We disinfect clinics, schools and offices at night, with our own staff and our own repair workshop.
We want an autonomous robot that drives from stop to stop through empty rooms and irradiates them with UV-C light.

1. Volume and price: 300 a year, at a build cost of EUR 12,000 each. The maker is a sheet-metal and machine-building shop. Tooling may cost EUR 40,000 in all, and there are no presses for large panels.
2. Light: 180 W of 254 nm lamps, shining all round. We stock 30 W lamps with G13 caps, 894.6 mm between cap faces and up to 28 mm thick. They must be changed on site without opening the electrical compartment.
3. Size: at most 650 long, 550 wide and 1,750 mm high; at most 65 kg. It must turn round in an 800 mm passage.
4. Floors: 1 m/s in the clear, 5 degree ramps, and square sills of 10 mm taken forward and slowly.
5. People: the lamps go out when anyone comes near, even a child standing against the machine. It stops at a touch on any side and before stairs. Stop buttons can be reached from both sides.
6. Energy: two hours of light per charge. Our docks give 58.4 V and 10 A for 51.2 V batteries, through two sprung contacts 66 mm apart and 190 mm above the floor. These reach out 20 mm and press with 20 N each.
7. Abuse: a 100 N sideways knock at the top of the lamps, and a 200 N hand leaning on the lower body.
8. Repairs: one person with hand tools and a jack replaces a drive wheel, the battery or the lamp electronics with the lamps left in place. A flat or stopped machine can be pushed away.
9. Surroundings: indoors, IP20, with its own UV-C on its outer surfaces every night.

## Design

**Six lamps on a small footprint**

180 W from stocked 30 W lamps means six, each 909 mm over its pins. Stacked two high they would fill 1,818 mm, over the height limit. So all six stand side by side in one tower on a low base: a pair in front, a pair behind and one on each side. The whole is 1,560 mm high.

I aim at 50 kg. Adding up the pieces gives about 56 kg, so I size with 56.3 kg, or 552 N. A 5 degree ramp then asks 552 x sin 5° = 48 N, and gathering speed at 0.5 m/s² adds 28 N.

**Turning in 800 mm**

Two driven wheels on a middle axle and four castors let the base turn about its own centre. Its rounded 580 x 500 mm outline sweeps a circle of 664 mm. With the axle 200 mm further back, the front corners would sweep about 1,020 mm and jam in the passage.

**Keeping the drive wheels on the floor**

Four castors and two rigid wheels would lose grip at the foot of a ramp. With the front castors 180 mm up the slope, the frame's middle rises 180 x sin 5° x 220/400 = 8.6 mm. So each wheel slides on two 12 mm ground rods in long ball bushes, with 14 mm of droop and 12 mm of upward travel.

Two springs of 1.74 N/mm, compressed 40.5 mm, press with 70 N each. With some 38 N of unsprung weight, each tyre carries 179 N. At the ramp's foot it loses 3.48 x 8.6 = 30 N. At a friction of 0.5 the two still pull 149 N, against the 76 N needed.

Ball bushes have almost no friction, so a damper must stop the bouncing. Critical damping is 2√(3,480 N/m x 3.9 kg) = 233 N s/m; I specify 150, light enough for the wheel to follow the floor.

At a 10 mm sill the front castors, on 50 mm wheels, ask 82 N x tan 53° = 109 N, against 179 N of grip. The rear castors carry 112 N and ask 112 N x tan 53° = 149 N, a friction of 0.42; on 40 mm wheels they would ask 194 N, 15 N more than the grip. The driven wheels are the hardest case: a 75 mm radius on a square 10 mm edge needs a friction of tan 30° = 0.58. Clean dry floors may give that, but it must be tried. At the 0.5 used above they fail from a standstill, but not when rolling at 0.1 m/s. Each then lacks 179 N x (0.58 - 0.5) / (1 + 0.5 x 0.58) = 11 N, which fades out within 4 mm; the two take 0.04 J of the robot's 56.3 x 0.1² / 2 = 0.28 J.

**Torque and the wheel's load path**

The ramp asks 76 N x 0.075 m / 2 = 2.9 N m of each wheel. A 100 W servo gives 0.32 N m, and a 20:1 planetary reducer makes 0.32 x 20 x 0.94 = 6.0 N m of it. Climbing a sill asks 179 N x 37.4 mm = 6.7 N m for a moment, within the peak of 0.95 x 20 x 0.94 = 17.9 N m. At 3,000 rpm the robot would do 1.18 m/s, enough for 1 m/s.

The hub sits directly on the reducer's shaft, whose bearings are rated at 500 N against 179 N. That saves a separate wheel bearing. The price is that a square edge at full speed could hit with some 840 N, an estimate still to be tested, so sills are taken at 0.1 m/s. In a skid, a side drag of about 90 N at the floor also loads these bearings; that too is to be tested.

Carriers, bridges and rod blocks are milled from 6061 aluminium. A casting die for 600 carriers a year would eat much of the tooling money.

**A frame that a sheet-metal shop can hold true**

The frame is laser-cut S235: 3 mm floors and 2 mm walls, located by tabs and slots and then welded. Its floor is in two halves with a 76 mm gap, where both gearmotors hang in line under a hood. Welding distorts sheet, and the guide rods must stand parallel. The rod blocks' seats and dowel holes are therefore cut afterwards, in one set-up, 0.5 mm into the floor.

**Skin: steel where it can be, plastic where it must be**

The side covers are 1 mm steel, laser-cut and rolled to the 110 mm corners. Drawn panels would need presses and dies that the brief rules out.

The deck over the base and the dome on the tower must let radar through, so they are ABS. An injection mould for a 550 x 470 mm deck could use up the tooling budget; both are vacuum formed on simple tools. Only small or plain pieces, such as the tyre, the visor and the dome's collar, get moulds. The outer pieces that we make of ABS and nylon are painted against UV-C.

**The tower as a post**

A 44 mm square 6063 extrusion with 2 mm walls joins two 6 mm lamp plates and carries the upper lamp leads. The knock stresses it most where a 20 mm cable hole weakens one wall: 100 N x 883 mm / 3,180 mm³ = 28 MPa, with the screw ports left out. Even three times that at the hole's edge, 84 MPa, stays under the 170 MPa yield of 6063-T6. Four M6 screws fix the tower to a welded riser, and gussets lead the load toward screws in the side walls.

The side lamps have polished bare aluminium behind them; anodising would swallow the UV-C. The troughs behind the pairs are dark, so only their direct light counts.

**Keeping people out of the light**

Lamps burn only while the robot stands. Four radar sensors under the dome watch the room. The tower hides the near floor from them, so four more under the deck each look along one side of the base. A lidar on top would miss low furniture; it sits in a slot round the front of the base, whose V-shaped back wall leaves it 270 degrees.

Near obstacles the robot creeps at 0.1 m/s. Stopping at 1 m/s² takes 5 mm, which leaves at most 10 of the front safety edge's 15 mm, or 0.1 s, for reaction. Four cliff sensors guard against stairs, but only at creep: they look 31 to 71 mm beyond the castors, while a stop from 1 m/s takes 500 mm. At speed the robot relies on its depth camera, which is outside the safety circuit. Before release it needs a safety-rated sensor that sees an edge more than 500 mm ahead. A safety relay alone feeds the coils of the lamp and drive contactors.

**Energy and wiring**

A 51.2 V, 15 Ah pack holds 768 Wh. The lamps take 220 V x 0.9 A = 198 W; with inverter losses, computer and sensors I reckon on 290 W, or about 2.6 hours. An ideal diode keeps the dock contacts dead when the robot is away.

Motor leads hang in loops for the suspension's travel. Cover leads end in coded plugs in the side walls. Two docking connectors serve the tower, and guide pins place it before they meet.

**Assembly and repair**

The drive modules are built on the bench and raised into the welded frame. Electronics, battery, top plate and covers follow, then the bare tower. With its shells still off, a plain driver reaches the foot screws. Lamps, shells and dome come next, and last the deck.

- Lamp electronics: four side screws free the deck. Its 340 mm opening passes the tower, which is 324 mm across its socket covers.
- Battery: it slides out through the rear door.
- Drive wheel: covers, skirts and side rail come off, that side is jacked up, and one end screw frees the wheel.
- Lamps: the pairs leave through their windows, the side lamps from outside once their socket covers are snapped off. The electrical compartment stays shut.
- Pushing: a switch behind the side hatch opens the brakes from a standby battery.

**Check against the brief**

- Size: met, 580 x 500 x 1,560 mm of 650 x 550 x 1,750 mm. Turning: met, 664 of 800 mm.
- Mass: about 56 of 65 kg by addition; to be weighed.
- Light: met, 180 W all round. Lamps 28 mm thick pass the 34 mm relamping holes.
- Speed and ramps: met by calculation, 1.18 m/s and 2.9 of 6.0 N m.
- Sills: to be tested. At a friction of 0.5 the castors ask at most 149 of 179 N; from a standstill the driven wheels depend on a friction of 0.58. Where a floor gives less, a grippier tyre must be found, or the robot taught to back off and roll on again. The robot is not to back over them.
- People, touch and stairs: to be tested; stairs at 1 m/s are still open. The side edges run on until they meet the front and rear ones, since rigid blocks between them, 28 mm long and only 5 mm behind the safety edge, would feel nothing. The edges' leads are plugged together beneath them, and the side rail's screws sit in lugs below, so that the rail still comes off for a wheel. The weak places are the four joints: how well the edges feel at their very ends is to be tested.
- Stop buttons: met, one on each side, 292 mm above the floor.
- Two hours of light: to be tested.
- Dock: contact places met, 66 mm apart at 190 mm; steering onto them is to be tested. The contact faces lie 8 mm behind the bumper's front, within the dock's 20 mm reach. Its push of 2 x 20 N stands against 179 N of grip, and the battery's 16 cells at 3.65 V take its 58.4 V.
- 100 N knock: missed, as the robot may tip. The spine holds; plates and welds are to be tested. A steady push of 552 x 170 / 1,394 = 67 N up there would tip the robot, so it is pushed by the deck. Even at the full 65 kg, or 638 N, holding 100 N at 1,394 mm asks for castors 100 x 1,394 / 638 = 219 mm from the middle, against 170 mm at the sides now. The corners have no room for that, so before release the base must grow toward 650 x 550 mm, which still sweeps only 750 mm, carry more weight low down, and be tried at 100 N.
- 200 N on the deck: to be tested.
- Repairs: provided for as above; to be tried by one person. The drive wheel is the slow job, because so many covers come off. The ballasts' plugs are awkward to reach, as they lie under the fixed ring round the tower's foot; their leads must get enough slack to draw a ballast out first.
- IP20: the rear vents' holes are 4 x 4.5 mm; the whole is to be tested with the probe.
- UV-C on the surfaces: our own plastic covers are painted, but the contact block, light strips, safety edges with their leads and plugs, buttons, latches, light carriers, lidar and sonars are bare; to be tested, and whatever clouds or cracks must be shielded.
- Cost and tooling: not costed; quotes must be set against the EUR 12,000 and EUR 40,000 before release. Rolled covers, formed plastics, milled aluminium and catalogue drives serve them.

One more weak spot: a brake stop without power from 1 m/s may lift the rear castors by some 7 mm, an estimate to be tested. The larger base must cure that, or weaker brakes.

The larger base with its added low weight is not in the model yet. The castors' places in its corners, the covers round them and the weight itself are still to be worked out. So are stronger springs: at 65 kg the present ones would leave 638 - 2 x 179 = 280 N on the castors. At today's share of 112/194 the rear ones would carry 162 N and ask 162 N x tan 53° = 215 N at a sill, against 179 N of grip.

design.py (build123d, millimetres) builds the pieces and their assembly, and ends with product, the parts list, where each made piece names the folder of its shop programs. Its other words: bodies: what moves as one, the first standing still; joins: how the copies of a body hold; joints: a tree, each at 0 in the pose drawn; stops: copies that meet at the end of a range; loops: pins that close a linkage; couples: gears, screws, belts and cables; rolls: how it runs on the floor; springs: their two ends; cables: drawn only; order: each copy with the way it comes from, and how far; show: about six seconds of the product at work; along: threaded on before the wire is fixed; carries: the load of its use; yearly: how many are made in a year; spec: the ratings, loads, sizes and flows of such a product; drives: what moves each axis; tools: tool points with their payload. Part 1 of 5:

FILE: design.py
"""Autonomous UV-C disinfection robot: a sprung differential-drive base under a tower of six 30 W tubes.

It drives toward -x, and its left side is -y. The sheet metal of the base shares one datum, on the floor under the tower.
"""
import functools
import math

from build123d import *


LOW, HIGH = (Align.CENTER, Align.CENTER, Align.MIN), (Align.CENTER, Align.CENTER, Align.MAX)
UP, DOWN, FRONT, REAR, LEFT, RIGHT = (0, 0, 1), (0, 0, -1), (-1, 0, 0), (1, 0, 0), (0, -1, 0), (0, 1, 0)
BOTH = (-1, 1)
CLEAR = {3: 3.4, 4: 4.5, 5: 5.5, 6: 6.6}  # ISO 273 clearance holes
SUNK = {3: 6.72, 5: 11.2}  # countersinks for ISO 10642
PITCH = {3: 0.5, 4: 0.7, 5: 0.8, 6: 1}
CLINCH = {4: (5.4, 7.9, 2), 5: (6.4, 8.7, 2), 6: (8.7, 11, 4)}  # clinch nuts: shank, body, height
LEAD_IN, TAP_ROOM, DRAFT, INSERT_HOLE = 0.5, 4, 1, (5, 10)
DOWEL_D, DOWEL_L, DOWEL_CORE, DOWEL_PRESS, DOWEL_SLIP, REAM_ROOM = 4, 12, 3.8, 3.99, 4.05, 2  # ISO 2338, and its reamed holes
SERRATED_T = 0.5  # DIN 6798 washer, pressed flat
EDGE_BREAK, EDGE_ROUND, FINGER_HOLE = 0.2, 0.3, 10  # brushed onto the outer sheets' cut edges, and their holes from this size

# Body and covers
BODY_L, BODY_W, BODY_R = 550, 470, 110
END, SIDE = BODY_L / 2, BODY_W / 2
COVER_T, SEAM = 1, 0.5
COVER_TOP, COVER_SEAM_X = 350, 110
FRONT_SKIRT_TOP, REAR_SKIRT_TOP = 153, 118
SLOPE_X, SLOPE_ANGLE, TAIL_W = -43, 35, 15
BAND_END_X, BAND_LIP_Z, BAND_JAW_Z, BAND_STEP_X = 145, 264, 249, (-24, -2)
SLOT_Z, SLOT_END_X, SLOT_T, SLOT_LAND = (271, 313), 94, 0.8, 6
SLOT_NOSE_X, SLOT_NOSE_Y, SLOT_WALL_Y = -164, 30, 204  # a palm pushes the stop button home before it meets the band
STOP_X, STOP_Z, STOP_HOLE = 59, sum(SLOT_Z) / 2, 22.3  # IEC 60947-5-1 hole for 22 mm buttons
STOP_PLATE, STOP_PLATE_T = 39, 1
START_Z, START_HOLE, START_TRAVEL, STOP_TRAVEL = 330, 19.2, 2.5, 5
HATCH_X, HATCH_Z, HATCH_STEP_X, HATCH_LOW_TOP, HATCH_R = (-157, 98), (183, 253), (-28, -5), 240, 3
HATCH_HINGE_Z, HATCH_HINGE_L, HATCH_SWING, HATCH_LATCH = 217, 35, 90, (68, 212)
HATCH_RIB_X, HATCH_RIB_Z, HATCH_RIB_W = (-135, 90), 237, 9
CHECK_X, CHECK_Y, CHECK_Z, CHECK_L, CHECK_W, CHECK_T, CHECK_PIN = 190, (28, 12), 186.5, 143, 10, 1.5, 4  # the hatch's folding stay
DOOR_HALF, DOOR_TOP, DOOR_R, DOOR_NOTCH_Y, DOOR_NOTCH_Z = 147, 256, 20, (61, 69), 247.5
DOOR_HINGE_L, DOOR_SWING, DOOR_LATCH = 180, 114, (99, 225.5)
KNUCKLE_R, LEAF_T, LATCH_L, LATCH_W, LATCH_TRAVEL, CUT_PLAY = 2, 1, 44, 24, 8, 0.3
VENT_L, VENT_W, VENT_Z, SCREEN_HOLE, SCREEN_WEB = 126, 10, (272, 291), (4, 4.5), 1
DUCT_L, DUCT_W, DUCT_H, GASKET_T = 134, 84, 11.5, 2
CAMERA_X, CAMERA_DROP, CAMERA_GLASS = -258, 13, (76, 14)  # on the front
APRON_T, APRON_Z, APRON_END_X = 1.5, (250, 245), 90
LIGHT_Z, LIGHT_WEB, LIGHT_FROM_X, LIGHT_TO_Y, CARRIER_Z, CARRIER_END, OPAL_T = (99, 109), 4, 125, 180, (95, 128), 13, 2
TOP_SCREW_Z, BAND_SCREW_X, REAR_SCREW_X, END_SCREW_Y, LAP_SCREW = 340, (-159, 136), 153, 106, (116, 236)
BRACKET_W, BRACKET_FOOT, BRACKET_HOLE, BRACKET_H, STAY_H = 16, 24, 16, 20, 94
STAY_X, STAY_Y, STAY_SCREW_H, STAY_ROOM = 137, 56, (13, 87), 5.3  # the foot's wide hole sets the seams
CLIP_W, CLIP_T, CLIP_PAD, CLIP_RAMP, CLIP_FLARE = 11, 0.8, 12, 7, (6, 1.5)
TIE_Z, TIE_W, TIE_PAD = 82, 11, 18  # a rear skirt's screw lies behind the battery door, under the battery's ear
LAP_X, LAP_W = (-22, 8), 16
BUMPER_Z, BUMPER_OUT, BUMPER_R, BAR_HALF, BAR_R = (52, 71), 15, 7.5, 112, 6
RAIL_LUG, RAIL_SCREW, LINK_X, LINK_Z = (82, 98, 36), (90, 43), (102, 124), 40  # screws and plugs lie below the safety edges, which so run on all round
CONTACT_Z, CONTACT_PITCH, CONTACT_D, CONTACT_HEAD, CONTACT_STUD, CONTACT_THREAD = 190, 66, 14, 3, 21, 15  # on the front
CONTACT_KNURL, CONTACT_HOLE, CONTACT_PLATE, CONTACT_SPIGOT, CONTACT_PLATE_T = (6.58, 4.5), 6.5, (92, 24), (84, 16), 4
DECK_Z, DECK_CHAMFER, DECK_T, DECK_DRAFT, DECK_R = (351, 415), 21, 4, 3, 4
DECK_HOLE, UPSTAND_H, UPSTAND_R, POST_D = 252, 12, 3, 20
RING_R, RING_STEP, RING_LEDGE, RING_SEAL = 164, 6, 184, (344, 364, 3)  # the ring round the tower's foot, and its foam seal as drawn free
DECK_OPENING, DECK_LUG_W, DECK_LUG_Y = 340, 14, 195  # the deck lifts off over the whole tower
LUG_POSTS = [(x, j * DECK_LUG_Y) for j in BOTH for x in (BAND_SCREW_X[0], REAR_SCREW_X)]
DECK_POSTS = LUG_POSTS + [(x, j * y) for x, y in ((205, 170), (-205, 170)) for j in BOTH]
RING_POSTS = [(x, j * y) for x, y in ((-136, 50), (136, 50), (52, 135), (-52, 135)) for j in BOTH]  # the first two are screwed

# Frame
FLOOR_Z, FLOOR_T, SHEET_T, BEND_R, RIM_Z = 70, 3, 2, 2, 50
FLOOR_TOP = FLOOR_Z + FLOOR_T
MOTOR_BAY, WELL_X, WELL_Y, MODULE_X = 38, 79, (154, 190), 114
WALL_Y, WALL_X, FLANGE_W, ARCH_TOP = 140, (-240, 250), 24, 135
FRAME_TOP, BULKHEAD_X, FLANGE_HOLE_Y = COVER_TOP - SHEET_T, -MOTOR_BAY - SHEET_T, WALL_Y - 11
WALL_WINDOWS, CABLE_WINDOWS = [(-188, -124, 95, 185), (-175, -85, 205, 250), (124, 226, 95, 185)], [(-16, 108, 248, 324), (138, 192, 248, 324)]
TENON_L, TENON_PLAY, TENON_SHORT = 16, 0.2, 0.4  # tabs and slots set the frame's sheets before they are welded
WALL_TENON_X, BULKHEAD_TENON_Z, BEAM_TENON = (-152, -62, 62, 152), (165, 235), (328, 338)
TOP_ROOM, TOP_FLANGE_D = 7.5, 11.8  # the top plate's holes take up 1.25 each way, under ISO 7380-2 heads
GUARD_T, GUARD_GAP, GUARD_FOOT, HOUSING_X, HOUSING_TOP, HOUSING_SCREW_Y, HOOD_X, HOOD_TOP = 1, 0.3, 13, 116, 182, (156, 190), 40, 170
HOUSING_SEAL, FLOOR_WINDOWS, BELLY_LAP = (10, 5), {-1: (-232, -128, -75, 75), 1: (75, 228, -70, 70)}, 10
FILTER_AT, FILTER_WAY, FILTER_H, FILTER_PITCH = (-78, -29), (52, 170), 12, 194
INLET, INLET_X, INLET_Z, DOCK_INLET = (16, 11), 216, {"light": 266, "stop": 290, "start": 314}, (-212, 112)  # sockets of the covers' leads
SONAR_X, SONAR_Y, SONAR_H, SONAR_D = -261, 100, 44, 18  # on the front
CLIFF_R, CLIFF_ANGLE, CLIFF_WAY = 94, 24, (220, 126)  # about the centres of the body's corners
LOW_SENSORS, LOW_SENSOR_TURN = ((246, -102), (-116, -204)), 30  # each looks along one side of the base, so that no child can hide beside it
JIB_X, JIB_Z, TOP_SCREW_X, BEAM_SCREW_Y = -215, SLOT_Z[1] + 3, (-200, -105, 105, 232), 78  # each wall reaches forward over the lidar's slot
CHANNEL_Y = WALL_Y - 0.5  # shelf and lidar bracket slide in with play, which their screws draw shut
BEAM_X, BEAM_H, TOP_INSET, TAB_H, TAB_W = 112, 24, 9, 19, 24
SHELF_X, SHELF_Z, SHELF_LIP = (-30, 235), 215, 22
FAN_Z, FAN_SIZE, FAN_T, FAN_PITCH, FAN_BORE, FAN_HUB, GUARD_WIRE = 272, 80, 25, 71.5, 76.4, 35, 1.6
BATTERY_X, BATTERY_HALF, BATTERY_Z, BATTERY_VOLTS, EAR_Z = (48, WALL_X[1]), 112, (79, 202), 51.2, (88, 186)
TRAY_X, TRAY_Z, TRAY_BAR_Y, TRAY_BAR_W = (BATTERY_X[0] + 6, BATTERY_X[1] - 6), BATTERY_Z[0] - COVER_T, 95, 20  # the battery leaves over the door's hinge
FLARE_L, FLARE_OUT = 16, 5
LIDAR_X, LIDAR_Z, LIDAR_W, LIDAR_PITCH, LIDAR_BRACKET_W = -215, 220, 60, 44, 48
GROMMET_HOLE, TOWER_HOLE, TRUNK_Z, MOTOR_WAY_Z, DRIVER_Y = 30, 20, 304, 148, 72
BOARD_L, BOARD_W, BOARD_T, BOARD_INSET, STANDOFF_H = 110, 70, 1.6, 4.5, 10
RAIL_L, RAIL_W, RAIL_H, RAIL_PITCH = 180, 35, 7.5, 100  # EN 60715 top-hat rail

# Castors: swivel axes, and the way that each wheel trails
CASTOR_X, CASTOR_Y, CASTOR_D, CASTOR_W, CASTOR_H, CASTOR_TRAIL, CASTOR_PLATE, CASTOR_PITCH = 200, 170, 50, 20, FLOOR_Z, 20, 50, 36
CASTORS = {"front left": (-1, -1, 217), "rear left": (1, -1, 130), "rear right": (1, 1, 217), "front right": (-1, 1, 217)}

# Drive module; lengths along the axle count from the robot's middle
WHEEL_D, WHEEL_W, WHEEL_IN, TREAD_T, SILL = 150, 35, 190, 10, 10
AXLE_Z, RIM_D = WHEEL_D / 2, WHEEL_D - 2 * TREAD_T
TYRE_KEY = (RIM_D - 4, 26, 32)  # a groove in the rim that the tyre fills: diameter, from, to
PILOT_D, RIM_PCD, RIM_WEB, RIM_WALL, RIM_SINK, HUB_FLANGE_D, HUB_FLANGE_T, HUB_BOSS_D = 94, 108, 10, 4, 5.5, 120, 8, 28
HUB_PILOT = PILOT_D - 0.15
SHAFT_D, SHAFT_L, SHOULDER_D, SHOULDER_L = 14, 35, 17, 5  # output of a PLE60 reducer, from its mounting face
KEY_W, KEY_L, KEY_SUNK, KEYWAY, KEY_AT = 5, 25, 3, 2.3, 20  # DIN 6885
GEAR_D, GEAR_L, GEAR_ADAPTER, GEAR_PILOT, GEAR_PCD, GEAR_RATIO = 60, 73, 25, 40, 52, 20
MOTOR_L, BRAKE_L, ENCODER_L, MOTOR_PILOT, MOTOR_PCD, MOTOR_FLANGE, PILOT_H = 56, 28, 18, 50, 70, 6, 3  # 60 mm servo flange
CLAMP_SEAT = (12, 6, 13 - GEAR_L)
MOTOR_RATED, MOTOR_PEAK, MOTOR_RPM, GEAR_EFFICIENCY = 0.32, 0.95, 3000, 0.94
ROD_X, ROD_Y, ROD_D, ROD_SEAT, ROD_SPIGOT, ROD_TAP, FIT = 95, 172, 12, 25, 5, 13, 0.02
ARM_Z, ARM_HALF, CARRIER_T, CARRIER_R, CARRIER_WEB, CARRIER_POCKET, CARRIER_BORE = (90, 120), 112, 30, 45, 7, GEAR_D + 1, HUB_BOSS_D + 4
BUSH_D, BUSH_SEAT, BUSH_L, STOP_T, STOP_BORE, BRIDGE_T = 21, 21.03, 57, 4, 11.6, 12
BUMP, DROOP = 12, 14
DAMPER_X, DAMPER_D, DAMPER_HOLE, DAMPER_L, DAMPER_COLLAR, DAMPER_ROD, DAMPER_END = 64, 12, 12.5, 55, (16, 3), (4, 62), (8, 12)
DAMPER_RATE, DAMPER_FORCE = 0.15, 250  # N s/mm and N: light, so that the wheel follows the floor
ROD_BLOCK_W, ROD_BLOCK_L, ROD_BLOCK_H, ROD_BLOCK_HOLES, ROD_BLOCK_TAP, ROD_SINK = 30, 65, 38, (27, 41), 16, 7
ROD_DOWEL, SEAT_SKIM, SEAT_MARGIN, SEAT_R = (9, -34), 0.5, 3, 5  # the blocks' seats, screw holes and dowel holes are cut after welding
SPRING_D, SPRING_WIRE, SPRING_COILS, SPRING_FREE = 28, 2.2, 8, 82  # 1.74 N/mm, 70 N as fitted: the tyres carry nearly two thirds of the weight
GEAR_FACE, SEAT_Z = ROD_Y + CARRIER_T / 2 - CARRIER_WEB, FLOOR_Z + SEAT_SKIM
HUB_NOSE, ROD_BLOCK_Z, BUSH_Z = GEAR_FACE + SHOULDER_L - WHEEL_IN, SEAT_Z - ROD_BLOCK_H, SEAT_Z + STOP_T + DROOP
BRIDGE_Z, DOWEL_DEPTH = BUSH_Z + BUSH_L + BUMP + STOP_T, DOWEL_L - (FLOOR_TOP - SEAT_Z)
ROD_L, SPRING_FITTED = ROD_SEAT + BRIDGE_Z - SEAT_Z + ROD_SPIGOT, BRIDGE_Z - ARM_Z[1]
# The loop of each motor lead: its points, with y counted outward, and the height at which it turns down into its plug
LEAD_LOOPS = {"motor": ([(24, 115, 151), (24, 133, 150), (-20, 133, 141)], 134), "encoder": ([(0, 36, 139)], 148),
              "brake": ([(-12, 56, 130), (-24, 56, 130), (-24, 30, 130)], 130)}
STANDBY_RISE = (-27, -WALL_Y - SHEET_T - 4, 258)  # the standby battery's charging lead climbs beside the wall, clear of the slot floor's edge
CREEP = 100  # mm/s, in reverse, near anything low, over floor not yet seen, and into the dock

# Tower
TOWER_R, SHELL_T, SHELL_Z, SHELL_GAP = 141, 1.5, (DECK_Z[1] + 1.5, 1398), 15.5
WINDOW_HALF, WINDOW_Z, WINDOW_R, SURROUND_W, SURROUND_T = 83, (480, 1370), 40, 10, 3
WING_HALF, WING_Z, WING_SLOPE = 100, (705, 1140), 16
RECESS_HALF, RECESS_Z, RECESS_R = 30, (486, 1362), 10
COLLAR_TOP, DOME_TOP, DOME_R, DOME_T, DOME_DRAFT = 1410, 1560, 140, 2.4, 3
VISOR_HALF, VISOR_Z, VISOR_R, VISOR_T, VISOR_LAP = 72, (1443, 1515), 30, 2, 8  # wall and lap
VISOR_PULL, GATE_LAND, GATE_DRAFT = 27, 41, 2.5  # its mould opens at this angle; the gate's land lies so far below that line
TUBE_D, TUBE_L, TUBE_Z, CAP_D, CAP_L, PIN_D, PIN_L, PIN_PITCH = 22, 894.6, 922, 25.5, 5, 2.3, 7.1, 12.7  # IEC 60061 G13
PAIR_X, PAIR_Y, SINGLE_Y = 116, 31, 144
TUBE_ROOM, RELAMP_HOLE = 29, 34  # also for a T8 tube of 28, the largest of IEC 60081
SOCKET_D, SOCKET_H, SOCKET_PLAY, SOCKET_PITCH, LEAD_Z, LEAD_HOLE = 26, 18, 0.7, 16, 9, 8
SOCKET_COVER_R, SOCKET_COVER_T, SOCKET_COVER_LAP = 18, 2, 24
COVER_BARB, COVER_LEDGE = 0.3, 4
PLATE_R, PLATE_T, LUG_R, WAY_XY, WAY_D = 139, 6, 14, (42, 36), 28
SPINE_L = TUBE_L + 2 * (SOCKET_H + SOCKET_PLAY)
SPINE_Z = (TUBE_Z - SPINE_L / 2, TUBE_Z + SPINE_L / 2)
SPINE_W, SPINE_WALL, PORT_PITCH, PORT_TAP = 44, 2, 34, 16
REFLECTOR_T, REFLECTOR_LIP = 0.8, 20
PAIR_TROUGH, SINGLE_TROUGH = (88, 56, 116, 75), (122, 20, 134.5, 31)  # the back's distance and half width, then the wing tip's
RIB_W, RIB_T, RIB_ANGLE, RIB_SCREW, RIB_FLOAT, SHELL_LIFT = 15.5, 4, 70, (120, 53.5), 1, 6
COLLAR_T, BAYONET_TURN, STUD_NECK, STUD_D, KEYHOLE_D = 3, 15, 6, 11, 30  # the dome's bayonet
CATCH_Y, CATCH_W, CATCH_FOOT, CATCH_H, CATCH_HOLE, LOCK_H = TOWER_R - SEAM - COLLAR_T - CUT_PLAY, 14, 20, 12.5, 13, 8.5
RISER_D, RISER_FLANGE, FOOT_PCD = 180, (164, 246), 220  # the foot screws lie between the reflectors
GUSSET_FOOT, GUSSET_TOE, GUSSET_KNEE, GUSSET_W = 60, 5, 45, 25
GUIDE_D, GUIDE_L, GUIDE_NOSE, GUIDE_SPIGOT, GUIDE_PLAY = 10, 30, (4, 10), 8, 0.4
GUIDES = [(30, j * 102) for j in BOTH]  # both behind the middle, so that the tower fits one way round
MATE_L, MATE_W, MATE_H, MATE_Y, MATE_PITCH = 32, 20, 24, 62, (42, 66)  # the tower's two connectors; screw pitch of socket and plug
RISER_TOP, HEAD_Z = SPINE_Z[0] - PLATE_T, SPINE_Z[1] + PLATE_T


def seat(at, way):
    """A place whose z points out of the work: where a screw's head or a plug bears."""
    return Location(Plane(at, z_dir=way))


def ring(d, count, first=0):
    """Points evenly spaced on a circle."""
    return [(d / 2 * math.cos(a), d / 2 * math.sin(a)) for a in (math.radians(first + k * 360 / count) for k in range(count))]


def corners(x, y):
    return [(i * x, j * y) for i in BOTH for j in BOTH]


def slope_x(z):
    """The slanted rear edge of the front skirt."""
    return SLOPE_X + (FRONT_SKIRT_TOP - z) / math.tan(math.radians(SLOPE_ANGLE))


# Places. The right drive module and the tower's front half are the others turned half round.
FLIP = Rot(180, 0, 0)
HALVES = [Rot(0, 0, 0), Rot(0, 0, 180)]
QUARTERS = [Rot(0, 0, -90), Rot(0, 0, 90)]
AXLES = [half * Location((0, 0, AXLE_Z), (90, 0, 0)) for half in HALVES]
RODS = [half * Pos(i * ROD_X, -ROD_Y) for half in HALVES for i in BOTH]
CASTOR_PLACES = [Pos(i * CASTOR_X, j * CASTOR_Y, CASTOR_H) for i, j, _ in CASTORS.values()]
FORK_PLACES = [place * Rot(0, 0, castor[2]) for place, castor in zip(CASTOR_PLACES, CASTORS.values())]
TUBES = [half * Location((PAIR_X, j * PAIR_Y), (0, 0, -90 * j)) for half in HALVES for j in BOTH] + [turn * Pos(SINGLE_Y, 0) for turn in QUARTERS]
INSIDE_X, INSIDE_Y = END - COVER_T, SIDE - COVER_T
STAYS = [Pos(-INSIDE_X, j * STAY_Y, FLOOR_TOP) for j in BOTH] + [Location((-STAY_X, j * INSIDE_Y, FLOOR_TOP), (0, 0, -90 * j)) for j in BOTH]
BRACKETS = [Location((STAY_X, j * INSIDE_Y, FLOOR_TOP), (0, 0, -90 * j)) for j in BOTH]
CLIPS = [Location(Plane((i * STAY_X, j * INSIDE_Y, FLOOR_TOP + h), x_dir=(-i, 0, 0), z_dir=(0, -j, 0)))
         for i, h in ((-1, STAY_SCREW_H[1] + SEAM), (-1, STAY_SCREW_H[0]), (1, STAY_SCREW_H[0])) for j in BOTH]  # front cover, front skirt, rear skirts
TIES = [Location((0, 0, TIE_Z), (90 - 90 * j, 0, 0)) for j in BOTH]
DECK_LUGS = [Location((x, y), (0, 0, 180 * (y < 0))) for x, y in LUG_POSTS]
DAMPERS = [half * Pos(DAMPER_X, -ROD_Y) for half in HALVES]
LAPS = [Location((LAP_SCREW[0], j * INSIDE_Y, LAP_SCREW[1]), (90 * j, 0, 0)) for j in BOTH]
STOPS = [Location(Plane((STOP_X, j * (SLOT_WALL_Y + STOP_PLATE_T), STOP_Z), x_dir=UP, z_dir=(0, j, 0))) for j in BOTH]
START = seat((END, 0, START_Z), REAR)
LATCHES = [Location(Plane((END, j * DOOR_LATCH[0], DOOR_LATCH[1]), x_dir=UP, z_dir=REAR)) for j in BOTH]
LATCHES += [Location(Plane((HATCH_LATCH[0], -SIDE, HATCH_LATCH[1]), x_dir=REAR, z_dir=LEFT))]
DOOR_HINGE = Location(Plane((END, 0, FLOOR_TOP + KNUCKLE_R), x_dir=UP, z_dir=LEFT))
HATCH_HINGE = Pos(HATCH_X[0], -SIDE, HATCH_HINGE_Z)
CHECK_FOLD = math.degrees(math.asin((CHECK_Y[0] - CHECK_Y[1]) / 2 / CHECK_L))
CHECK_FOOT, CHECK_HEAD = [Pos(HATCH_X[0] + CHECK_X, y - SIDE, CHECK_Z) for y in CHECK_Y]
CHECK_ARM = CHECK_FOOT * Rot(0, 0, 180 + CHECK_FOLD)
CHECK_LINK = CHECK_ARM * Location((CHECK_L, 0), (0, 0, 180 - 2 * CHECK_FOLD))
HINGE_BOSSES = [(13, z) for z in (-70, 0, 70)]
CHARGER = Location(Plane((-END, 0, CONTACT_Z), x_dir=LEFT, z_dir=FRONT))
CONTACT_LUGS = [CHARGER * Pos(i * CONTACT_PITCH / 2, 0, -COVER_T - CONTACT_PLATE_T - 4.7) * FLIP for i in BOTH]  # each between two M5 nuts
FAN = Location(Plane((SHELF_X[1], 0, FAN_Z), x_dir=RIGHT, z_dir=REAR))
FAN_OUTLET, FAN_HOLES = FAN * Location((0, 0, FAN_T), (180, 0, 90)), corners(FAN_PITCH / 2, FAN_PITCH / 2)
FAN_SCREWS = [FAN * Pos(x, y, -SHEET_T - GUARD_WIRE) * FLIP for x, y in FAN_HOLES]
SCREEN = Location(Plane((INSIDE_X, 0, FAN_Z), x_dir=LEFT, z_dir=FRONT))
EARTH_LUGS = [Location((143, 100, COVER_TOP + SERRATED_T), (0, 0, 90)), Location((-50, 96, SPINE_Z[0] + SERRATED_T), (0, 0, -90))]
MATES = MATE, SIGNAL_MATE = [half * Pos(0, MATE_Y, RISER_TOP) for half in HALVES]
GUSSETS = [Rot(0, 0, math.degrees(math.atan2(y, x))) * Location((RISER_D / 2, SHEET_T / 2, COVER_TOP), (90, 0, 0)) for x, y in corners(TOP_SCREW_X[2], FLANGE_HOLE_Y)]
STUDS, CATCH = ring(FOOT_PCD, 4, 45 + BAYONET_TURN), Location((0, CATCH_Y, HEAD_Z), (0, 0, -90))
CAMERA = Location(Plane((CAMERA_X, 0, FRAME_TOP), x_dir=LEFT, z_dir=DOWN))
LIDAR, SPEAKER, SPEAKER_PITCH = Pos(LIDAR_X, 0, LIDAR_Z), Pos(-76, 106, FLOOR_TOP), 42
RAILS = [Pos(120, 0, SHELF_Z), Location((35, -WALL_Y - SHEET_T, 226), (90, 0, 0))]
POWER_BOARD, CONTROL_BOARD = [Pos(165, j * 92, SHELF_Z - SHEET_T + STANDOFF_H) for j in BOTH]
BOARD_HOLES = corners(BOARD_L / 2 - BOARD_INSET, BOARD_W / 2 - BOARD_INSET)
GROMMETS = [seat((BULKHEAD_X, y, TRUNK_Z), FRONT) for y in (0, -DRIVER_Y, DRIVER_Y)]
MOTOR_WAYS = [Location(Plane((BULKHEAD_X, j * DRIVER_Y, MOTOR_WAY_Z), x_dir=LEFT, z_dir=FRONT)) for j in BOTH]
BRAKE_WAYS = [Pos(20, j * 58, HOOD_TOP) for j in BOTH]
TOP_WAYS = [(0, 0), (170, -95)]
GROMMETS += [Pos(x, y, COVER_TOP) for x, y in TOP_WAYS]
DRUM_WAYS = [seat((x, y, COVER_TOP + 14), (x, y, 0)) for x, y in ring(RISER_D, 4, 90)[:3]]
SPINE_WAY, BUMPER_WAY = seat((0, SPINE_W / 2, SPINE_Z[0] + 55), RIGHT), seat((-END, -20, RIM_Z + 9), FRONT)
FLOOR_WAYS = [Pos(x, y, FLOOR_TOP) for x, y in [*corners(*CLIFF_WAY), (SONAR_X + 5, BUMPER_WAY.position.Y)]]
FILTER = Pos(*FILTER_AT, FLOOR_Z) * FLIP
INLETS = {(name, j): Location(Plane((x, j * (WALL_Y + SHEET_T), z), x_dir=REAR, z_dir=(0, j, 0))) for name, j, (x, z) in (
    *[(name, j, (INLET_X, z)) for name, z in INLET_Z.items() for j in BOTH if (name, j) != ("start", -1)], ("dock", -1, DOCK_INLET))}
PLATE_WAYS, SIGNAL_WAY = [(0, 0), *corners(*WAY_XY)], (0, -44)
LEAD_WAYS = [turn * seat((trough[0], y, z), REAR) for turns, trough, tubes in ((HALVES, PAIR_TROUGH, (-PAIR_Y, PAIR_Y)), (QUARTERS, SINGLE_TROUGH, (0,)))
             for turn in turns for y in tubes for z in (SPINE_Z[0] + LEAD_Z, SPINE_Z[1] - LEAD_Z)]

# Cased units: length, width and height of the case, its plugs, and the places of the copies
EAR_L, EAR_T, PLUG_H = 14, 2, 12
UNITS = {
    "Servo driver": ((96, 76, 44), {"supply": ((7, 38, 20), RIGHT), "bus": ((-7, 38, 20), RIGHT), "safety": ((0, 38, 34), RIGHT),
                                    "motor": ((7, -38, 24), LEFT), "encoder": ((-7, -38, 24), LEFT)},
                     [Location(Plane((BULKHEAD_X, j * DRIVER_Y, 222), x_dir=LEFT, z_dir=FRONT)) for j in BOTH]),
    "Computer": ((180, 125, 55), {name: ((20 * k - 70, -62.5, 22), LEFT) for k, name in enumerate(("lidar", "camera", "service", "radio", "gyro", "serial", "supply", "audio"))},
                 [Location((-180, 0, FLOOR_TOP), (0, 0, 90))]),
    "Converter 24 V": ((96, 64, 32), {"in": ((-25, 8, 32), UP), "out": ((30, 8, 32), UP)}, [Pos(38, -92, SHELF_Z)]),
    "Converter 12 V": ((96, 64, 32), {"in": ((30, 8, 32), UP), "out": ((-25, 8, 32), UP)}, [Pos(38, 92, SHELF_Z)]),
    "Gyroscope": ((40, 40, 20), {"data": ((0, -10, 20), UP)}, [Location((0, 0, SHELF_Z), (0, 0, 90))]),
    "Inverter": ((140, 95, 48), {"in": ((-70, 25, 28), FRONT), "enable": ((-70, 39, 28), FRONT), "out": ((0, 47.5, 36), RIGHT)},
                 [Location((195, 15, COVER_TOP), (0, 0, 90))]),
    "Ballast": ((180, 40, 28), {"in": ((70, 20, 14), RIGHT), "out": ((0, 20, 14), RIGHT)}, [Rot(0, 0, a) * Pos(0, -168, COVER_TOP) for a in (0, -90, 180)]),
    "Radio": ((64, 40, 22), {"data": ((0, 0, 22), UP)}, [Pos(0, 68, HEAD_Z)]),
    "Person sensor": ((32, 24, 56), {"in": ((-8, 0, 56), UP), "out": ((8, 0, 56), UP)}, [Rot(0, 0, 90 * k) * Pos(0, -r, HEAD_Z) for k, r in enumerate(2 * (102, 86))]),
    "Low person sensor": ((32, 24, 46), {"in": ((-8, 12, 38), RIGHT), "out": ((8, 12, 38), RIGHT)},
                          [half * Location((x, y, COVER_TOP), (0, 0, 90 - 90 * k + LOW_SENSOR_TURN)) for half in HALVES for k, (x, y) in enumerate(LOW_SENSORS)]),
    "Sonar": ((28, 20, 56), {"data": ((0, -10, SONAR_H), LEFT)}, [Location((SONAR_X, j * SONAR_Y, FLOOR_TOP), (0, 0, 90)) for j in BOTH]),
    "Cliff sensor": ((30, 20, 18), {"data": ((0, -10, 12), LEFT)},
                     [Location((i * (END - BODY_R), j * (SIDE - BODY_R), FLOOR_Z), (0, 0, i * (90 + j * CLIFF_ANGLE))) * Pos(0, -CLIFF_R) * FLIP for i, j in corners(1, 1)]),
    "Depth camera": ((90, 28, 25), {"data": ((0, -14, CAMERA_DROP), LEFT)}, [CAMERA]),
    "Standby battery": ((96, 44, 28), {"in": ((48, 13, 10), REAR), "out": ((48, -13, 10), REAR)}, [Location((-130, -WALL_Y - SHEET_T, 232), (90, 0, 0))]),
}
# Rail devices: width, rail, and places along it
DEVICES = {"Contactor": (36, 0, (-60, 14)), "Main contactor": (36, 0, (-23,)), "Safety relay": (45, 0, (55.5,)),
           "Main breaker": (36, 1, (-35,)), "Charge socket": (36, 1, (2,)), "Brake switch": (18, 1, (30,)), "Service port": (18, 1, (49,))}
DEVICE_L, DEVICE_SHOULDER, DEVICE_H = 80, 50, 66
END_STOPS = [rail * Pos(x, 0) for rail, ends in zip(RAILS, ((-81.5, 81.5), (-56.5, 61.5))) for x in ends]
# Connectors of the two boards; on each, sockets of unlike pin-out differ in series or pin count
POWER_PORTS = {"battery": (-24, -25), "coil": (-40, -27), "control": (-49, -10),
               **{name: (x, 26) for name, x in (("charger", -39), ("dock", -22), ("drives", -6), ("lamps", 11), ("24 V", 25), ("12 V", 39))}}
CONTROL_PORTS = {**{name: (x, -28) for name, x in (("supply", -40), ("power", -20), ("fan", 8), ("left light", 24), ("right light", 40))},
                 **{name: (16 * k - 40, 28) for k, name in enumerate(("left bus", "right bus", "safety", "battery", "serial", "start"))}}


def ears(name):
    """The two screw seats of each copy of a cased unit."""
    (length, _, _), _, places = UNITS[name]
    return [place * Pos(i * (length + EAR_L) / 2, 0, EAR_T) for place in places for i in BOTH]


def on_rail(name):
    _, rail, spots = DEVICES[name]
    return [RAILS[rail] * Pos(x, 0) for x in spots]


def trough_screws(trough):
    back, half = trough[:2]
    return [(back - REFLECTOR_LIP + 7, y) for y in ((-half / 2.5, half / 2.5) if trough is PAIR_TROUGH else (0,))]


# Fastenings: the standard part and its seats. The holes of the pieces are drilled from the same seats.
REFLECTOR_SEATS = [turn * Pos(*p) for trough, turns in ((PAIR_TROUGH, HALVES), (SINGLE_TROUGH, QUARTERS)) for turn in turns for p in trough_screws(trough)]
FIX = {
    "castors": ("ISO7380 M5x8", [place * Pos(x, y, -SHEET_T) * FLIP for place in CASTOR_PLACES for x, y in corners(CASTOR_PITCH / 2, CASTOR_PITCH / 2)]),
    "top plate": ("ISO7380-2 M5x8", [Pos(x, j * FLANGE_HOLE_Y, COVER_TOP) for j in BOTH for x in TOP_SCREW_X] + [Pos(BEAM_X + 14, j * BEAM_SCREW_Y, COVER_TOP) for j in BOTH]),
    "battery": ("ISO7380 M5x8", [seat((WALL_X[1] + SHEET_T, j * FLANGE_HOLE_Y, z), REAR) for j in BOTH for z in (EAR_Z[0] + 14, EAR_Z[1] - 14)]),
    "shelf": ("ISO7380 M4x8", [seat((x, j * (WALL_Y + SHEET_T), SHELF_Z - 14), (0, j, 0)) for j in BOTH for x in (128, 210)]),
    "shelf units": ("ISO7380 M4x8", ears("Converter 24 V") + ears("Converter 12 V") + ears("Gyroscope") + [RAILS[0] * Pos(i * RAIL_PITCH / 2, 0, 1) for i in BOTH]),
    "standoffs": ("STANDOFF M3x10", [board * Pos(x, y, -STANDOFF_H) for board in (POWER_BOARD, CONTROL_BOARD) for x, y in BOARD_HOLES]),
    "boards": ("ISO7380 M3x6", [board * Pos(x, y, BOARD_T) for board in (POWER_BOARD, CONTROL_BOARD) for x, y in BOARD_HOLES]),
    "service rail": ("ISO7380 M4x6", [RAILS[1] * Pos(i * RAIL_PITCH / 2, 0, 1) for i in BOTH]),
    "drivers": ("ISO7380 M4x6", ears("Servo driver")),
    "computer": ("ISO7380 M4x8", ears("Computer")),
    "speaker": ("ISO7380 M3x6", [SPEAKER * Pos(x, y, 2) for x, y in corners(SPEAKER_PITCH / 2, SPEAKER_PITCH / 2)]),
    "lidar": ("ISO7380 M3x6", [LIDAR * Pos(0, j * LIDAR_PITCH / 2, -SHEET_T) * FLIP for j in BOTH]),
    "lidar bracket": ("ISO7380 M4x8", [seat((LIDAR_X + i * 14, j * (WALL_Y + SHEET_T), LIDAR_Z - 14), (0, j, 0)) for j in BOTH for i in BOTH]),
    "lamp gear": ("ISO7380 M4x6", ears("Inverter") + ears("Ballast")),
    "camera": ("ISO7380 M4x6", ears("Depth camera")),
    "standby battery": ("ISO7380 M4x6", ears("Standby battery")),
    "earth": ("ISO7380 M5x8", [EARTH_LUGS[0] * Pos(0, 0, 1)]),
    "tower earth": ("ISO7380 M5x8", [EARTH_LUGS[1] * Pos(0, 0, 1)]),
    "tower socket": ("ISO7380 M3x6", [place * Pos(x, y, EAR_T) for place in MATES for x, y in ring(MATE_PITCH[0], 2)]),
    "tower plug": ("ISO7380 M4x6", [place * Pos(x, y, PLATE_T + 1) for place in MATES for x, y in ring(MATE_PITCH[1], 2)]),
    "low sensors": ("ISO7380 M4x6", ears("Low person sensor")),
    "sonars": ("ISO7380 M4x8", ears("Sonar")),
    "cliff sensors": ("ISO7380 M4x8", ears("Cliff sensor")),
    "filter": ("ISO7380 M4x8", [FILTER * Pos(0, j * FILTER_PITCH / 2, EAR_T) for j in BOTH]),
    "housings": ("ISO7380 M4x6", [Pos(x, y, FLOOR_TOP + GUARD_T) for i in BOTH for x, y in
                                  [(i * (HOUSING_X + GUARD_FOOT / 2), j * y) for j in BOTH for y in HOUSING_SCREW_Y]]),
    "hood foot": ("ISO7380 M4x6", [Pos(HOOD_X + GUARD_FOOT / 2, j * 60, FLOOR_TOP + GUARD_T) for j in BOTH]),
    "hood head": ("ISO7380 M4x6", [seat((GUARD_T - MOTOR_BAY, j * 100, HOOD_TOP + GUARD_FOOT / 2), REAR) for j in BOTH]),
    "deck": ("ISO7380 M4x8", [seat((x, y, FRAME_TOP), DOWN) for x, y in LUG_POSTS]),
    "deck ring": ("ISO7380 M4x8", [seat((x, y, FRAME_TOP), DOWN) for x, y in RING_POSTS[:2]]),
    "deck lugs": ("ISO7380 M4x6", [place * seat((0, SIDE - DECK_LUG_Y, TOP_SCREW_Z), RIGHT) for place in DECK_LUGS]),
    "band": ("ISO7380 M4x6", [place for j in BOTH for place in (seat((BAND_SCREW_X[1], j * SIDE, TOP_SCREW_Z), (0, j, 0)), seat((-END, j * END_SCREW_Y, TOP_SCREW_Z), FRONT))]),
    "rear cover": ("ISO7380 M4x6", [seat((END, j * END_SCREW_Y, TOP_SCREW_Z), REAR) for j in BOTH]),
    "laps": ("ISO7380 M4x6", [place * Pos(0, 0, -COVER_T) * FLIP for place in LAPS]),
    **{name: ("ISO7380 M4x8", [place * Pos(BRACKET_HOLE, 0, SHEET_T) for place in places]) for name, places in (("front stays", STAYS[:2]), ("stays", STAYS[2:] + BRACKETS))},
    **{name: ("ISO7380 M4x6", [place * seat((-COVER_T, 0, h), FRONT) for place in STAYS[:2]]) for name, h in zip(("front skirt", "front cover"), STAY_SCREW_H)},
    "rear skirts": ("ISO7380 M4x6", [seat((WALL_X[1] + SHEET_T, j * FLANGE_HOLE_Y, TIE_Z), REAR) for j in BOTH]),
    "door hinge": ("ISO7380 M4x8", [DOOR_HINGE * seat((-KNUCKLE_R - FLOOR_T, y, z), FRONT) for y, z in HINGE_BOSSES]),
    "bumper": ("ISO7380 M4x8", [seat((i * RAIL_SCREW[0], j * (SIDE + SHEET_T), RAIL_SCREW[1]), (0, j, 0)) for j in BOTH for i in BOTH]),
    "contacts": ("ISO4032 M5", [CHARGER * Pos(i * CONTACT_PITCH / 2, 0, -COVER_T - CONTACT_PLATE_T) * FLIP for i in BOTH]),
    "contact leads": ("ISO4032 M5", [lug * Pos(0, 0, 1) for lug in CONTACT_LUGS]),
    "tower foot": ("ISO4762 M6x16", [Pos(x, y, SPINE_Z[0]) for x, y in ring(FOOT_PCD, 4, 45)]),
    "spine foot": ("ISO4762 M6x20", [seat((x, y, RISER_TOP), DOWN) for x, y in corners(PORT_PITCH / 2, PORT_PITCH / 2)]),
    "spine head": ("ISO4762 M6x20", [Pos(x, y, HEAD_Z) for x, y in corners(PORT_PITCH / 2, PORT_PITCH / 2)]),
    "lower sockets": ("ISO10642 M3x12", [tube * Pos(0, j * SOCKET_PITCH / 2, RISER_TOP) * FLIP for tube in TUBES for j in BOTH]),
    "upper sockets": ("ISO10642 M3x12", [tube * Pos(0, j * SOCKET_PITCH / 2, HEAD_Z) for tube in TUBES for j in BOTH]),
    "reflector feet": ("ISO7380 M4x6", [Pos(0, 0, SPINE_Z[0] + REFLECTOR_T + SERRATED_T) * place for place in REFLECTOR_SEATS]),
    "reflector heads": ("ISO7380 M4x6", [Pos(0, 0, SPINE_Z[1] - REFLECTOR_T - SERRATED_T) * place * FLIP for place in REFLECTOR_SEATS]),
    "head units": ("ISO7380 M4x6", ears("Radio") + ears("Person sensor")),
    "upper ribs": ("ISO7380 M4x10", [Pos(x, y, HEAD_Z + RIB_T + SERRATED_T) for x, y in corners(*RIB_SCREW)]),
    "shell pegs": (f"ISO2338 {DOWEL_D}x{DOWEL_L}", [Pos(x, y, RISER_TOP) for x, y in corners(*RIB_SCREW)]),
    "dome catch": ("ISO7380 M4x8", [CATCH * Pos(CATCH_HOLE, 0, SHEET_T)]),
    "dome lock": ("ISO10642 M3x8", [seat((0, TOWER_R - SEAM, HEAD_Z + LOCK_H), RIGHT)]),  # on the right
    "deck inserts": ("INSERT M4x8", [seat((x, y, COVER_TOP), DOWN) for x, y in LUG_POSTS]),
    "ring inserts": ("INSERT M4x8", [seat((x, y, COVER_TOP), DOWN) for x, y in RING_POSTS[:2]]),
}
# Screws that end in a clinch nut, and the thickness between head and nut
GRIPS = {**dict.fromkeys(("top plate", "battery", "rear skirts"), 2 * SHEET_T), **dict.fromkeys(("shelf", "lidar bracket"), 2 * SHEET_T + WALL_Y - CHANNEL_Y),
         **dict.fromkeys(("drivers", "lamp gear", "camera", "standby battery", "low sensors"), EAR_T + SHEET_T),
         **dict.fromkeys(("band", "rear cover", "laps", "deck lugs", "front skirt", "front cover"), COVER_T + SHEET_T),
         "service rail": 1 + SHEET_T, "earth": 1 + SERRATED_T + SHEET_T, "hood head": GUARD_T + SHEET_T, **dict.fromkeys(("housings", "hood foot"), GUARD_T + FLOOR_T),
         **dict.fromkeys(("front stays", "stays"), FLOOR_T + SHEET_T), "castors": SHEET_T + FLOOR_TOP - CASTOR_H,
         **dict.fromkeys(("computer", "sonars", "cliff sensors", "filter"), EAR_T + FLOOR_T),
         "bumper": 2 * SHEET_T, "tower foot": PLATE_T + FLOOR_T}
for name, grip in GRIPS.items():
    standard, places = FIX[name]
    FIX[f"{name} nuts"] = (f"CLINCH {standard.split()[1][:2]}", [place * Pos(0, 0, -grip) * FLIP for place in places])
FIX["shelf units nuts"] = ("CLINCH M4", [seat((p.position.X, p.position.Y, SHELF_Z - SHEET_T), DOWN) for p in FIX["shelf units"][1]])
# Serrated washers cut through the coats, and bond the earth lugs, reflectors and shells; those under screw heads come captive on them
for name, lug in (("earth", 1), ("tower earth", 1), ("reflector feet", 0), ("reflector heads", 0), ("upper ribs", 0)):
    standard, places = FIX[name]
    FIX[f"{name} washers"] = (f"DIN6798 {standard.split()[1][:2]}", [place * Pos(0, 0, -lug - SERRATED_T) for place in places])

# The screws of the drive modules and castors go in with medium threadlocker, which is not listed as a join
for hand, axle, rods, damper in zip(("left", "right"), AXLES, (RODS[:2], RODS[2:]), DAMPERS):
    FIX[f"{hand} motor"] = ("ISO4762 M4x16", [axle * Pos(x, y, GEAR_FACE - GEAR_L - MOTOR_FLANGE) * FLIP for x, y in ring(MOTOR_PCD, 4, 45)])
    FIX[f"{hand} clamp"] = ("ISO4762 M4x16", [axle * Pos(0, 0, GEAR_FACE) * seat(CLAMP_SEAT, RIGHT)])
    FIX[f"{hand} reducer"] = ("ISO10642 M5x16", [axle * Pos(x, y, GEAR_FACE + CARRIER_WEB) for x, y in ring(GEAR_PCD, 4)])
    FIX[f"{hand} rim"] = ("ISO4762 M5x12", [axle * Pos(x, y, WHEEL_IN + WHEEL_W - RIM_SINK) for x, y in ring(RIM_PCD, 6, 30)])
    FIX[f"{hand} shaft end"] = ("ISO7380 M5x20", [axle * Pos(0, 0, WHEEL_IN + WHEEL_W + SHEET_T + SERRATED_T)])
    FIX[f"{hand} shaft lock"] = ("DIN6798 M5", [axle * Pos(0, 0, WHEEL_IN + WHEEL_W + SHEET_T)])
    FIX[f"{hand} rod feet"] = ("ISO4762 M6x16", [rod * Pos(0, 0, ROD_BLOCK_Z + ROD_SINK) * FLIP for rod in rods])
    FIX[f"{hand} bridge"] = ("ISO4762 M6x16", [rod * Pos(0, 0, BRIDGE_Z + BRIDGE_T) for rod in rods])
    FIX[f"{hand} damper"] = ("ISO4762 M4x20", [damper * Pos(0, 0, BRIDGE_Z + BRIDGE_T)])
    FIX[f"{hand} module"] = ("ISO4762 M6x16", [rod * Pos(0, -y, FLOOR_TOP) for rod in rods for y in ROD_BLOCK_HOLES])
    FIX[f"{hand} dowels"] = (FIX["shell pegs"][0], [rod * Pos(*ROD_DOWEL, SEAT_Z - DOWEL_DEPTH) for rod in rods])


def seats(*groups):
    return [place for group in groups for place in FIX[group][1]]


def plan(*groups):
    """The seats as seen from above."""
    return [(place.position.X, place.position.Y) for place in seats(*groups)]


# Features that several pieces share


def span(u0, u1, v0, v1, r=0, mode=Mode.ADD):
    """A rectangle between its limits, in the open sketch."""
    with Locations(((u0 + u1) / 2, (v0 + v1) / 2)):
        if r:
            RectangleRounded(abs(u1 - u0), abs(v1 - v0), r, mode=mode)
        else:
            Rectangle(abs(u1 - u0), abs(v1 - v0), mode=mode)


def holes(d, points):
    with Locations(*points):
        Circle(d / 2, mode=Mode.SUBTRACT)


def outline(inset=0, mode=Mode.ADD):
    """The body's plan, so far inside the covers' outer face."""
    RectangleRounded(BODY_L - 2 * inset, BODY_W - 2 * inset, BODY_R - inset, mode=mode)


def block(x0, x1, y0, y1, z0, z1, mode=Mode.ADD):
    with Locations(((x0 + x1) / 2, (y0 + y1) / 2, (z0 + z1) / 2)):
        Box(abs(x1 - x0), abs(y1 - y0), abs(z1 - z0), mode=mode)


def disc(d, z0, z1, at=((0, 0),), mode=Mode.ADD):
    with Locations(*[(x, y, (z0 + z1) / 2) for x, y in at]):
        Cylinder(d / 2, abs(z1 - z0), mode=mode)


def bore(d, z0, z1, at=((0, 0),)):
    disc(d, z0, z1, at, Mode.SUBTRACT)


def drill(d, places, depth=10):
    with Locations(*places):
        Cylinder(d / 2, depth, align=HIGH, mode=Mode.SUBTRACT)


def rims(builder, *circles):
    """The round edges of these diameters and heights."""
    return [e for e in builder.edges().filter_by(GeomType.CIRCLE) if any(abs(2 * e.radius - d) < 1e-3 and abs(e.arc_center.Z - z) < 1e-3 for d, z in circles)]


def cut_edges(builder, t):
    """Where the two sides of a sheet meet its cut faces, less the small holes that screws, clinch nuts and grommets fill."""
    sides = builder.faces().filter_by(lambda face: face.area > t * sum(e.length for e in face.edges()))
    cut = {e for face in builder.faces() if face not in sides for e in face.edges()}
    return [e for e in sides.edges() if e in cut and (not e.is_closed or e.length > math.pi * FINGER_HOLE)]


def folded(plane, points, t=SHEET_T, r=BEND_R):
    """The section of a bent sheet: one face runs through the points, and the metal lies to its left."""
    turns = [(b[0] - a[0]) * (c[1] - b[1]) - (b[1] - a[1]) * (c[0] - b[0]) for a, b, c in zip(points, points[1:], points[2:])]
    with BuildSketch(plane) as section:
        with BuildLine():
            FilletPolyline(*points, radius=[r + t if turn > 0 else r for turn in turns])
            offset(amount=t, side=Side.LEFT)
        make_face()
    return section.sketch


def hoop(z0, z1, inset=0, t=COVER_T):
    """A wall that runs all round the body."""
    with BuildSketch(Plane.XY.offset(z0)) as section:
        outline(inset)
        outline(inset + t, Mode.SUBTRACT)
    extrude(section.sketch, z1 - z0)


def panel(points):
    """The part of the body's wall inside a side view, less half a seam all round."""
    hoop(FLOOR_TOP, COVER_TOP)
    with BuildSketch(Plane.XZ) as view:
        Polygon(*points, align=None)
        offset(amount=-SEAM / 2, kind=Kind.INTERSECTION)
    extrude(view.sketch, BODY_W, both=True, mode=Mode.INTERSECT)


# Covers of the base


def hatch_view(grow):
    (x0, x1), (z0, z1) = HATCH_X, HATCH_Z
    with BuildSketch(Plane.XZ) as view:
        Polygon((x0, z0), (x1, z0), (x1, HATCH_LOW_TOP), (HATCH_STEP_X[1], HATCH_LOW_TOP), (HATCH_STEP_X[0], z1), (x0, z1), align=None)
        fillet(view.vertices(), HATCH_R)
        offset(amount=grow)
    return view.sketch


def door_view(grow):
    half = [(DOOR_HALF, FLOOR_TOP), (DOOR_HALF, DOOR_TOP), (DOOR_NOTCH_Y[1], DOOR_TOP), (DOOR_NOTCH_Y[0], DOOR_NOTCH_Z)]
    with BuildSketch(Plane.YZ) as view:
        Polygon(*half, *[(-y, z) for y, z in half[::-1]], align=None)
        fillet([v for v in view.vertices().group_by(Axis.Y)[-1] if abs(v.X) > DOOR_NOTCH_Y[1] + 1], DOOR_R)
        offset(amount=grow, kind=Kind.INTERSECTION)
    return view.sketch


def knuckle_room(place, length):
    with Locations(place):
        Box(2 * (KNUCKLE_R + CUT_PLAY), 4 * COVER_T, length + 2 * CUT_PLAY, mode=Mode.SUBTRACT)


def latch_room(*places):
    with Locations(*places):
        Box(LATCH_L + CUT_PLAY, LATCH_W + CUT_PLAY, 4 * COVER_T, mode=Mode.SUBTRACT)


def make_front_skirt(brushed=True):
    with BuildPart() as skirt:
        panel([(-END - 1, FLOOR_TOP), (slope_x(FLOOR_TOP), FLOOR_TOP), (SLOPE_X, FRONT_SKIRT_TOP), (-END - 1, FRONT_SKIRT_TOP)])
        drill(CLEAR[4], seats("front skirt"))
        drill(SONAR_D + 2 * SEAM, [seat((-END, j * SONAR_Y, FLOOR_TOP + SONAR_H), FRONT) for j in BOTH])
        if brushed:
            chamfer(cut_edges(skirt, COVER_T), EDGE_BREAK)
    return skirt.part


def make_front_cover(brushed=True):
    with BuildPart() as cover:
        panel([(-END - 1, FRONT_SKIRT_TOP), (SLOPE_X, FRONT_SKIRT_TOP), (slope_x(FLOOR_TOP), FLOOR_TOP), (slope_x(FLOOR_TOP) + TAIL_W, FLOOR_TOP),
               (slope_x(REAR_SKIRT_TOP) + TAIL_W, REAR_SKIRT_TOP), (COVER_SEAM_X, REAR_SKIRT_TOP), (COVER_SEAM_X, BAND_JAW_Z),
               (BAND_STEP_X[1], BAND_JAW_Z), (BAND_STEP_X[0], BAND_LIP_Z), (-END - 1, BAND_LIP_Z)])
        extrude(hatch_view(SEAM), BODY_W, dir=LEFT, mode=Mode.SUBTRACT)
        knuckle_room(HATCH_HINGE, HATCH_HINGE_L)
        with BuildSketch(Plane(CHARGER)):
            SlotOverall(*[size + CUT_PLAY for size in CONTACT_SPIGOT])
        extrude(amount=-COVER_T, mode=Mode.SUBTRACT)
        drill(CLEAR[4], seats("front cover"))
        if brushed:
            chamfer(cut_edges(cover, COVER_T), EDGE_BREAK)
    return cover.part


def make_hatch(brushed=True):
    with BuildPart() as hatch:
        extrude(Pos(0, -SIDE) * hatch_view(-SEAM / 2), COVER_T, dir=RIGHT)
        knuckle_room(HATCH_HINGE, HATCH_HINGE_L)
        latch_room(LATCHES[2])
        if brushed:
            chamfer(cut_edges(hatch, COVER_T), EDGE_BREAK)
    return hatch.part


def make_hatch_rib():
    (x0, x1), z = HATCH_RIB_X, HATCH_RIB_Z
    with BuildPart() as rib:
        extrude(folded(Plane.YZ.offset(x0), [(HATCH_RIB_W - INSIDE_Y, z), (-INSIDE_Y, z), (-INSIDE_Y, z - HATCH_RIB_W)], COVER_T, COVER_T), x1 - x0, dir=REAR)
    return rib.part


def make_rear_cover(brushed=True):
    with BuildPart() as cover:
        panel([(COVER_SEAM_X, REAR_SKIRT_TOP), (END + 1, REAR_SKIRT_TOP), (END + 1, COVER_TOP), (BAND_END_X, COVER_TOP), (COVER_SEAM_X, BAND_JAW_Z)])
        extrude(door_view(SEAM), BODY_L, dir=REAR, mode=Mode.SUBTRACT)
        with BuildSketch(Plane.YZ):
            with Locations(*[(0, z) for z in VENT_Z]):
                SlotOverall(VENT_L, VENT_W)
        extrude(amount=BODY_L, mode=Mode.SUBTRACT)
        drill(START_HOLE, [START])
        drill(CLEAR[4], seats("rear cover", "laps", "deck lugs"))
        if brushed:
            chamfer(cut_edges(cover, COVER_T), EDGE_BREAK)
    return cover.part


def make_battery_door(brushed=True):
    with BuildPart() as door:
        hoop(FLOOR_TOP, COVER_TOP)
        extrude(door_view(-SEAM / 2), BODY_L, dir=REAR, mode=Mode.INTERSECT)
        knuckle_room(DOOR_HINGE, DOOR_HINGE_L)
        latch_room(*LATCHES[:2])
        if brushed:
            chamfer(cut_edges(door, COVER_T), EDGE_BREAK)
    return door.part


def make_vent_screen(brushed=True):
    """Lies behind the two vents; its lower edge is the battery door's stop."""
    with BuildPart() as screen:
        with BuildSketch():
            RectangleRounded(DUCT_L + 8, DUCT_W + 4, 3)
        extrude(amount=COVER_T)
        if brushed:
            chamfer(cut_edges(screen, COVER_T), EDGE_BREAK)
        with BuildSketch():
            with Locations(*[(0, z - FAN_Z) for z in VENT_Z]):
                with GridLocations(*[size + SCREEN_WEB for size in SCREEN_HOLE], VENT_L // (SCREEN_HOLE[0] + SCREEN_WEB), 2) as grid:
                    Rectangle(*SCREEN_HOLE)
        extrude(amount=COVER_T, mode=Mode.SUBTRACT)
        if brushed:
            with BuildSketch():
                with Locations(*grid.locations):
                    Rectangle(*[size + 2 * EDGE_BREAK for size in SCREEN_HOLE])
            extrude(amount=EDGE_BREAK, taper=45, mode=Mode.SUBTRACT)
    return screen.part


def make_fan_duct():
    """A pan that leads the fan's air to the two vents."""
    with BuildPart() as duct:
        for plane, half, other in ((Plane.XZ, DUCT_L / 2, DUCT_W / 2), (Plane.YZ, DUCT_W / 2, DUCT_L / 2)):
            extrude(folded(plane, [(half, 0), (half, DUCT_H), (-half, DUCT_H), (-half, 0)], COVER_T, COVER_T), other - 2.5 * COVER_T, both=True)
        bore(FAN_BORE - 6, 0, DUCT_H)
    return duct.part


def make_left_skirt(brushed=True):
    edge = [(slope_x(z) + TAIL_W, z) for z in (REAR_SKIRT_TOP, FLOOR_TOP)]
    with BuildPart() as light_slot:
        with BuildSketch(Plane.XZ.offset(DOOR_HALF + LIGHT_WEB)):
            Polygon(*[(slope_x(z) + TAIL_W + LIGHT_WEB, z) for z in LIGHT_Z[::-1]], *[(END, z) for z in LIGHT_Z], align=None)
        extrude(amount=SIDE, dir=LEFT)
    with BuildPart() as skirt:
        panel([*edge, (END + 1, FLOOR_TOP), (END + 1, REAR_SKIRT_TOP)])
        split(bisect_by=Plane.XZ.offset(DOOR_HALF + SEAM))
        add(light_slot.part, mode=Mode.SUBTRACT)
        if brushed:
            chamfer(cut_edges(skirt, COVER_T), EDGE_BREAK)
    return skirt.part


def make_right_skirt(brushed=True):
    return mirror(make_left_skirt(brushed), Plane.XZ)


def make_left_light_carrier():
    """Opal strip behind the skirt's slot: it carries the light and backs the seam above."""
    with BuildPart() as carrier:
        hoop(*CARRIER_Z, COVER_T, OPAL_T)
        block(slope_x(LIGHT_Z[1]) + TAIL_W, END, -SIDE, 0, *CARRIER_Z, Mode.INTERSECT)
        split(bisect_by=Plane(Location((END - BODY_R, BODY_R - SIDE), (0, 0, -CARRIER_END)) * Plane.XZ.location))
        drill(CLEAR[5], [seat((LIGHT_FROM_X + 25, -SIDE, sum(LIGHT_Z) / 2), LEFT)])
    return carrier.part


def make_right_light_carrier():
    return mirror(make_left_light_carrier(), Plane.XZ)


def make_left_light():
    with BuildPart() as light:
        hoop(LIGHT_Z[0] + CUT_PLAY, LIGHT_Z[1] - CUT_PLAY, -SEAM, COVER_T + SEAM)
        block(LIGHT_FROM_X, END, -SIDE - 1, -LIGHT_TO_Y, *LIGHT_Z, Mode.INTERSECT)
    return light.part


def make_right_light():
    return mirror(make_left_light(), Plane.XZ)


def dark_band(lip, brushed):
    """The band round the lidar's slot: the narrow lip under the slot is butt-welded in."""
    with BuildPart() as band:
        panel([(-END - 1, BAND_LIP_Z), (BAND_STEP_X[0], BAND_LIP_Z), (BAND_STEP_X[1], BAND_JAW_Z), (COVER_SEAM_X, BAND_JAW_Z), (BAND_END_X, COVER_TOP), (-END - 1, COVER_TOP)])
        block(-END - 1, SLOT_END_X, -BODY_W, BODY_W, *SLOT_Z, Mode.SUBTRACT)
        drill(CLEAR[4], seats("band", "deck lugs"))
        with BuildSketch(Plane.YZ.offset(-END)):
            with Locations((0, FRAME_TOP - CAMERA_DROP)):
                SlotOverall(*[size + 2 * SEAM for size in CAMERA_GLASS])
        extrude(amount=COVER_T, mode=Mode.SUBTRACT)
        block(-END - 1, BAND_STEP_X[0] - SLOT_LAND, -BODY_W, BODY_W, 0, SLOT_Z[1] - 1, Mode.INTERSECT if lip else Mode.SUBTRACT)
        if brushed:
            chamfer(cut_edges(band, COVER_T), EDGE_BREAK)
    return band.part


def make_band(brushed=True):
    return dark_band(False, brushed)


def make_band_lip(brushed=True):
    return dark_band(True, brushed)


def slot_line(out):
    """The slot's back wall in plan: a right-angled V that leaves the lidar 270 degrees, and a niche for each stop button."""
    half = [(SLOT_END_X, out), (SLOT_END_X, SLOT_WALL_Y), (SLOT_NOSE_X + SLOT_WALL_Y - SLOT_NOSE_Y, SLOT_WALL_Y), (SLOT_NOSE_X, SLOT_NOSE_Y)]
    return half + [(x, -y) for x, y in half[::-1]]


def slot_plan():
    with BuildSketch() as view:
        Polygon(*slot_line(BODY_W)[::-1], (-BODY_L, BODY_W), (-BODY_L, -BODY_W), align=None)
        offset(amount=SLOT_LAND, kind=Kind.INTERSECTION)
        outline(COVER_T, Mode.INTERSECT)
    return view.sketch
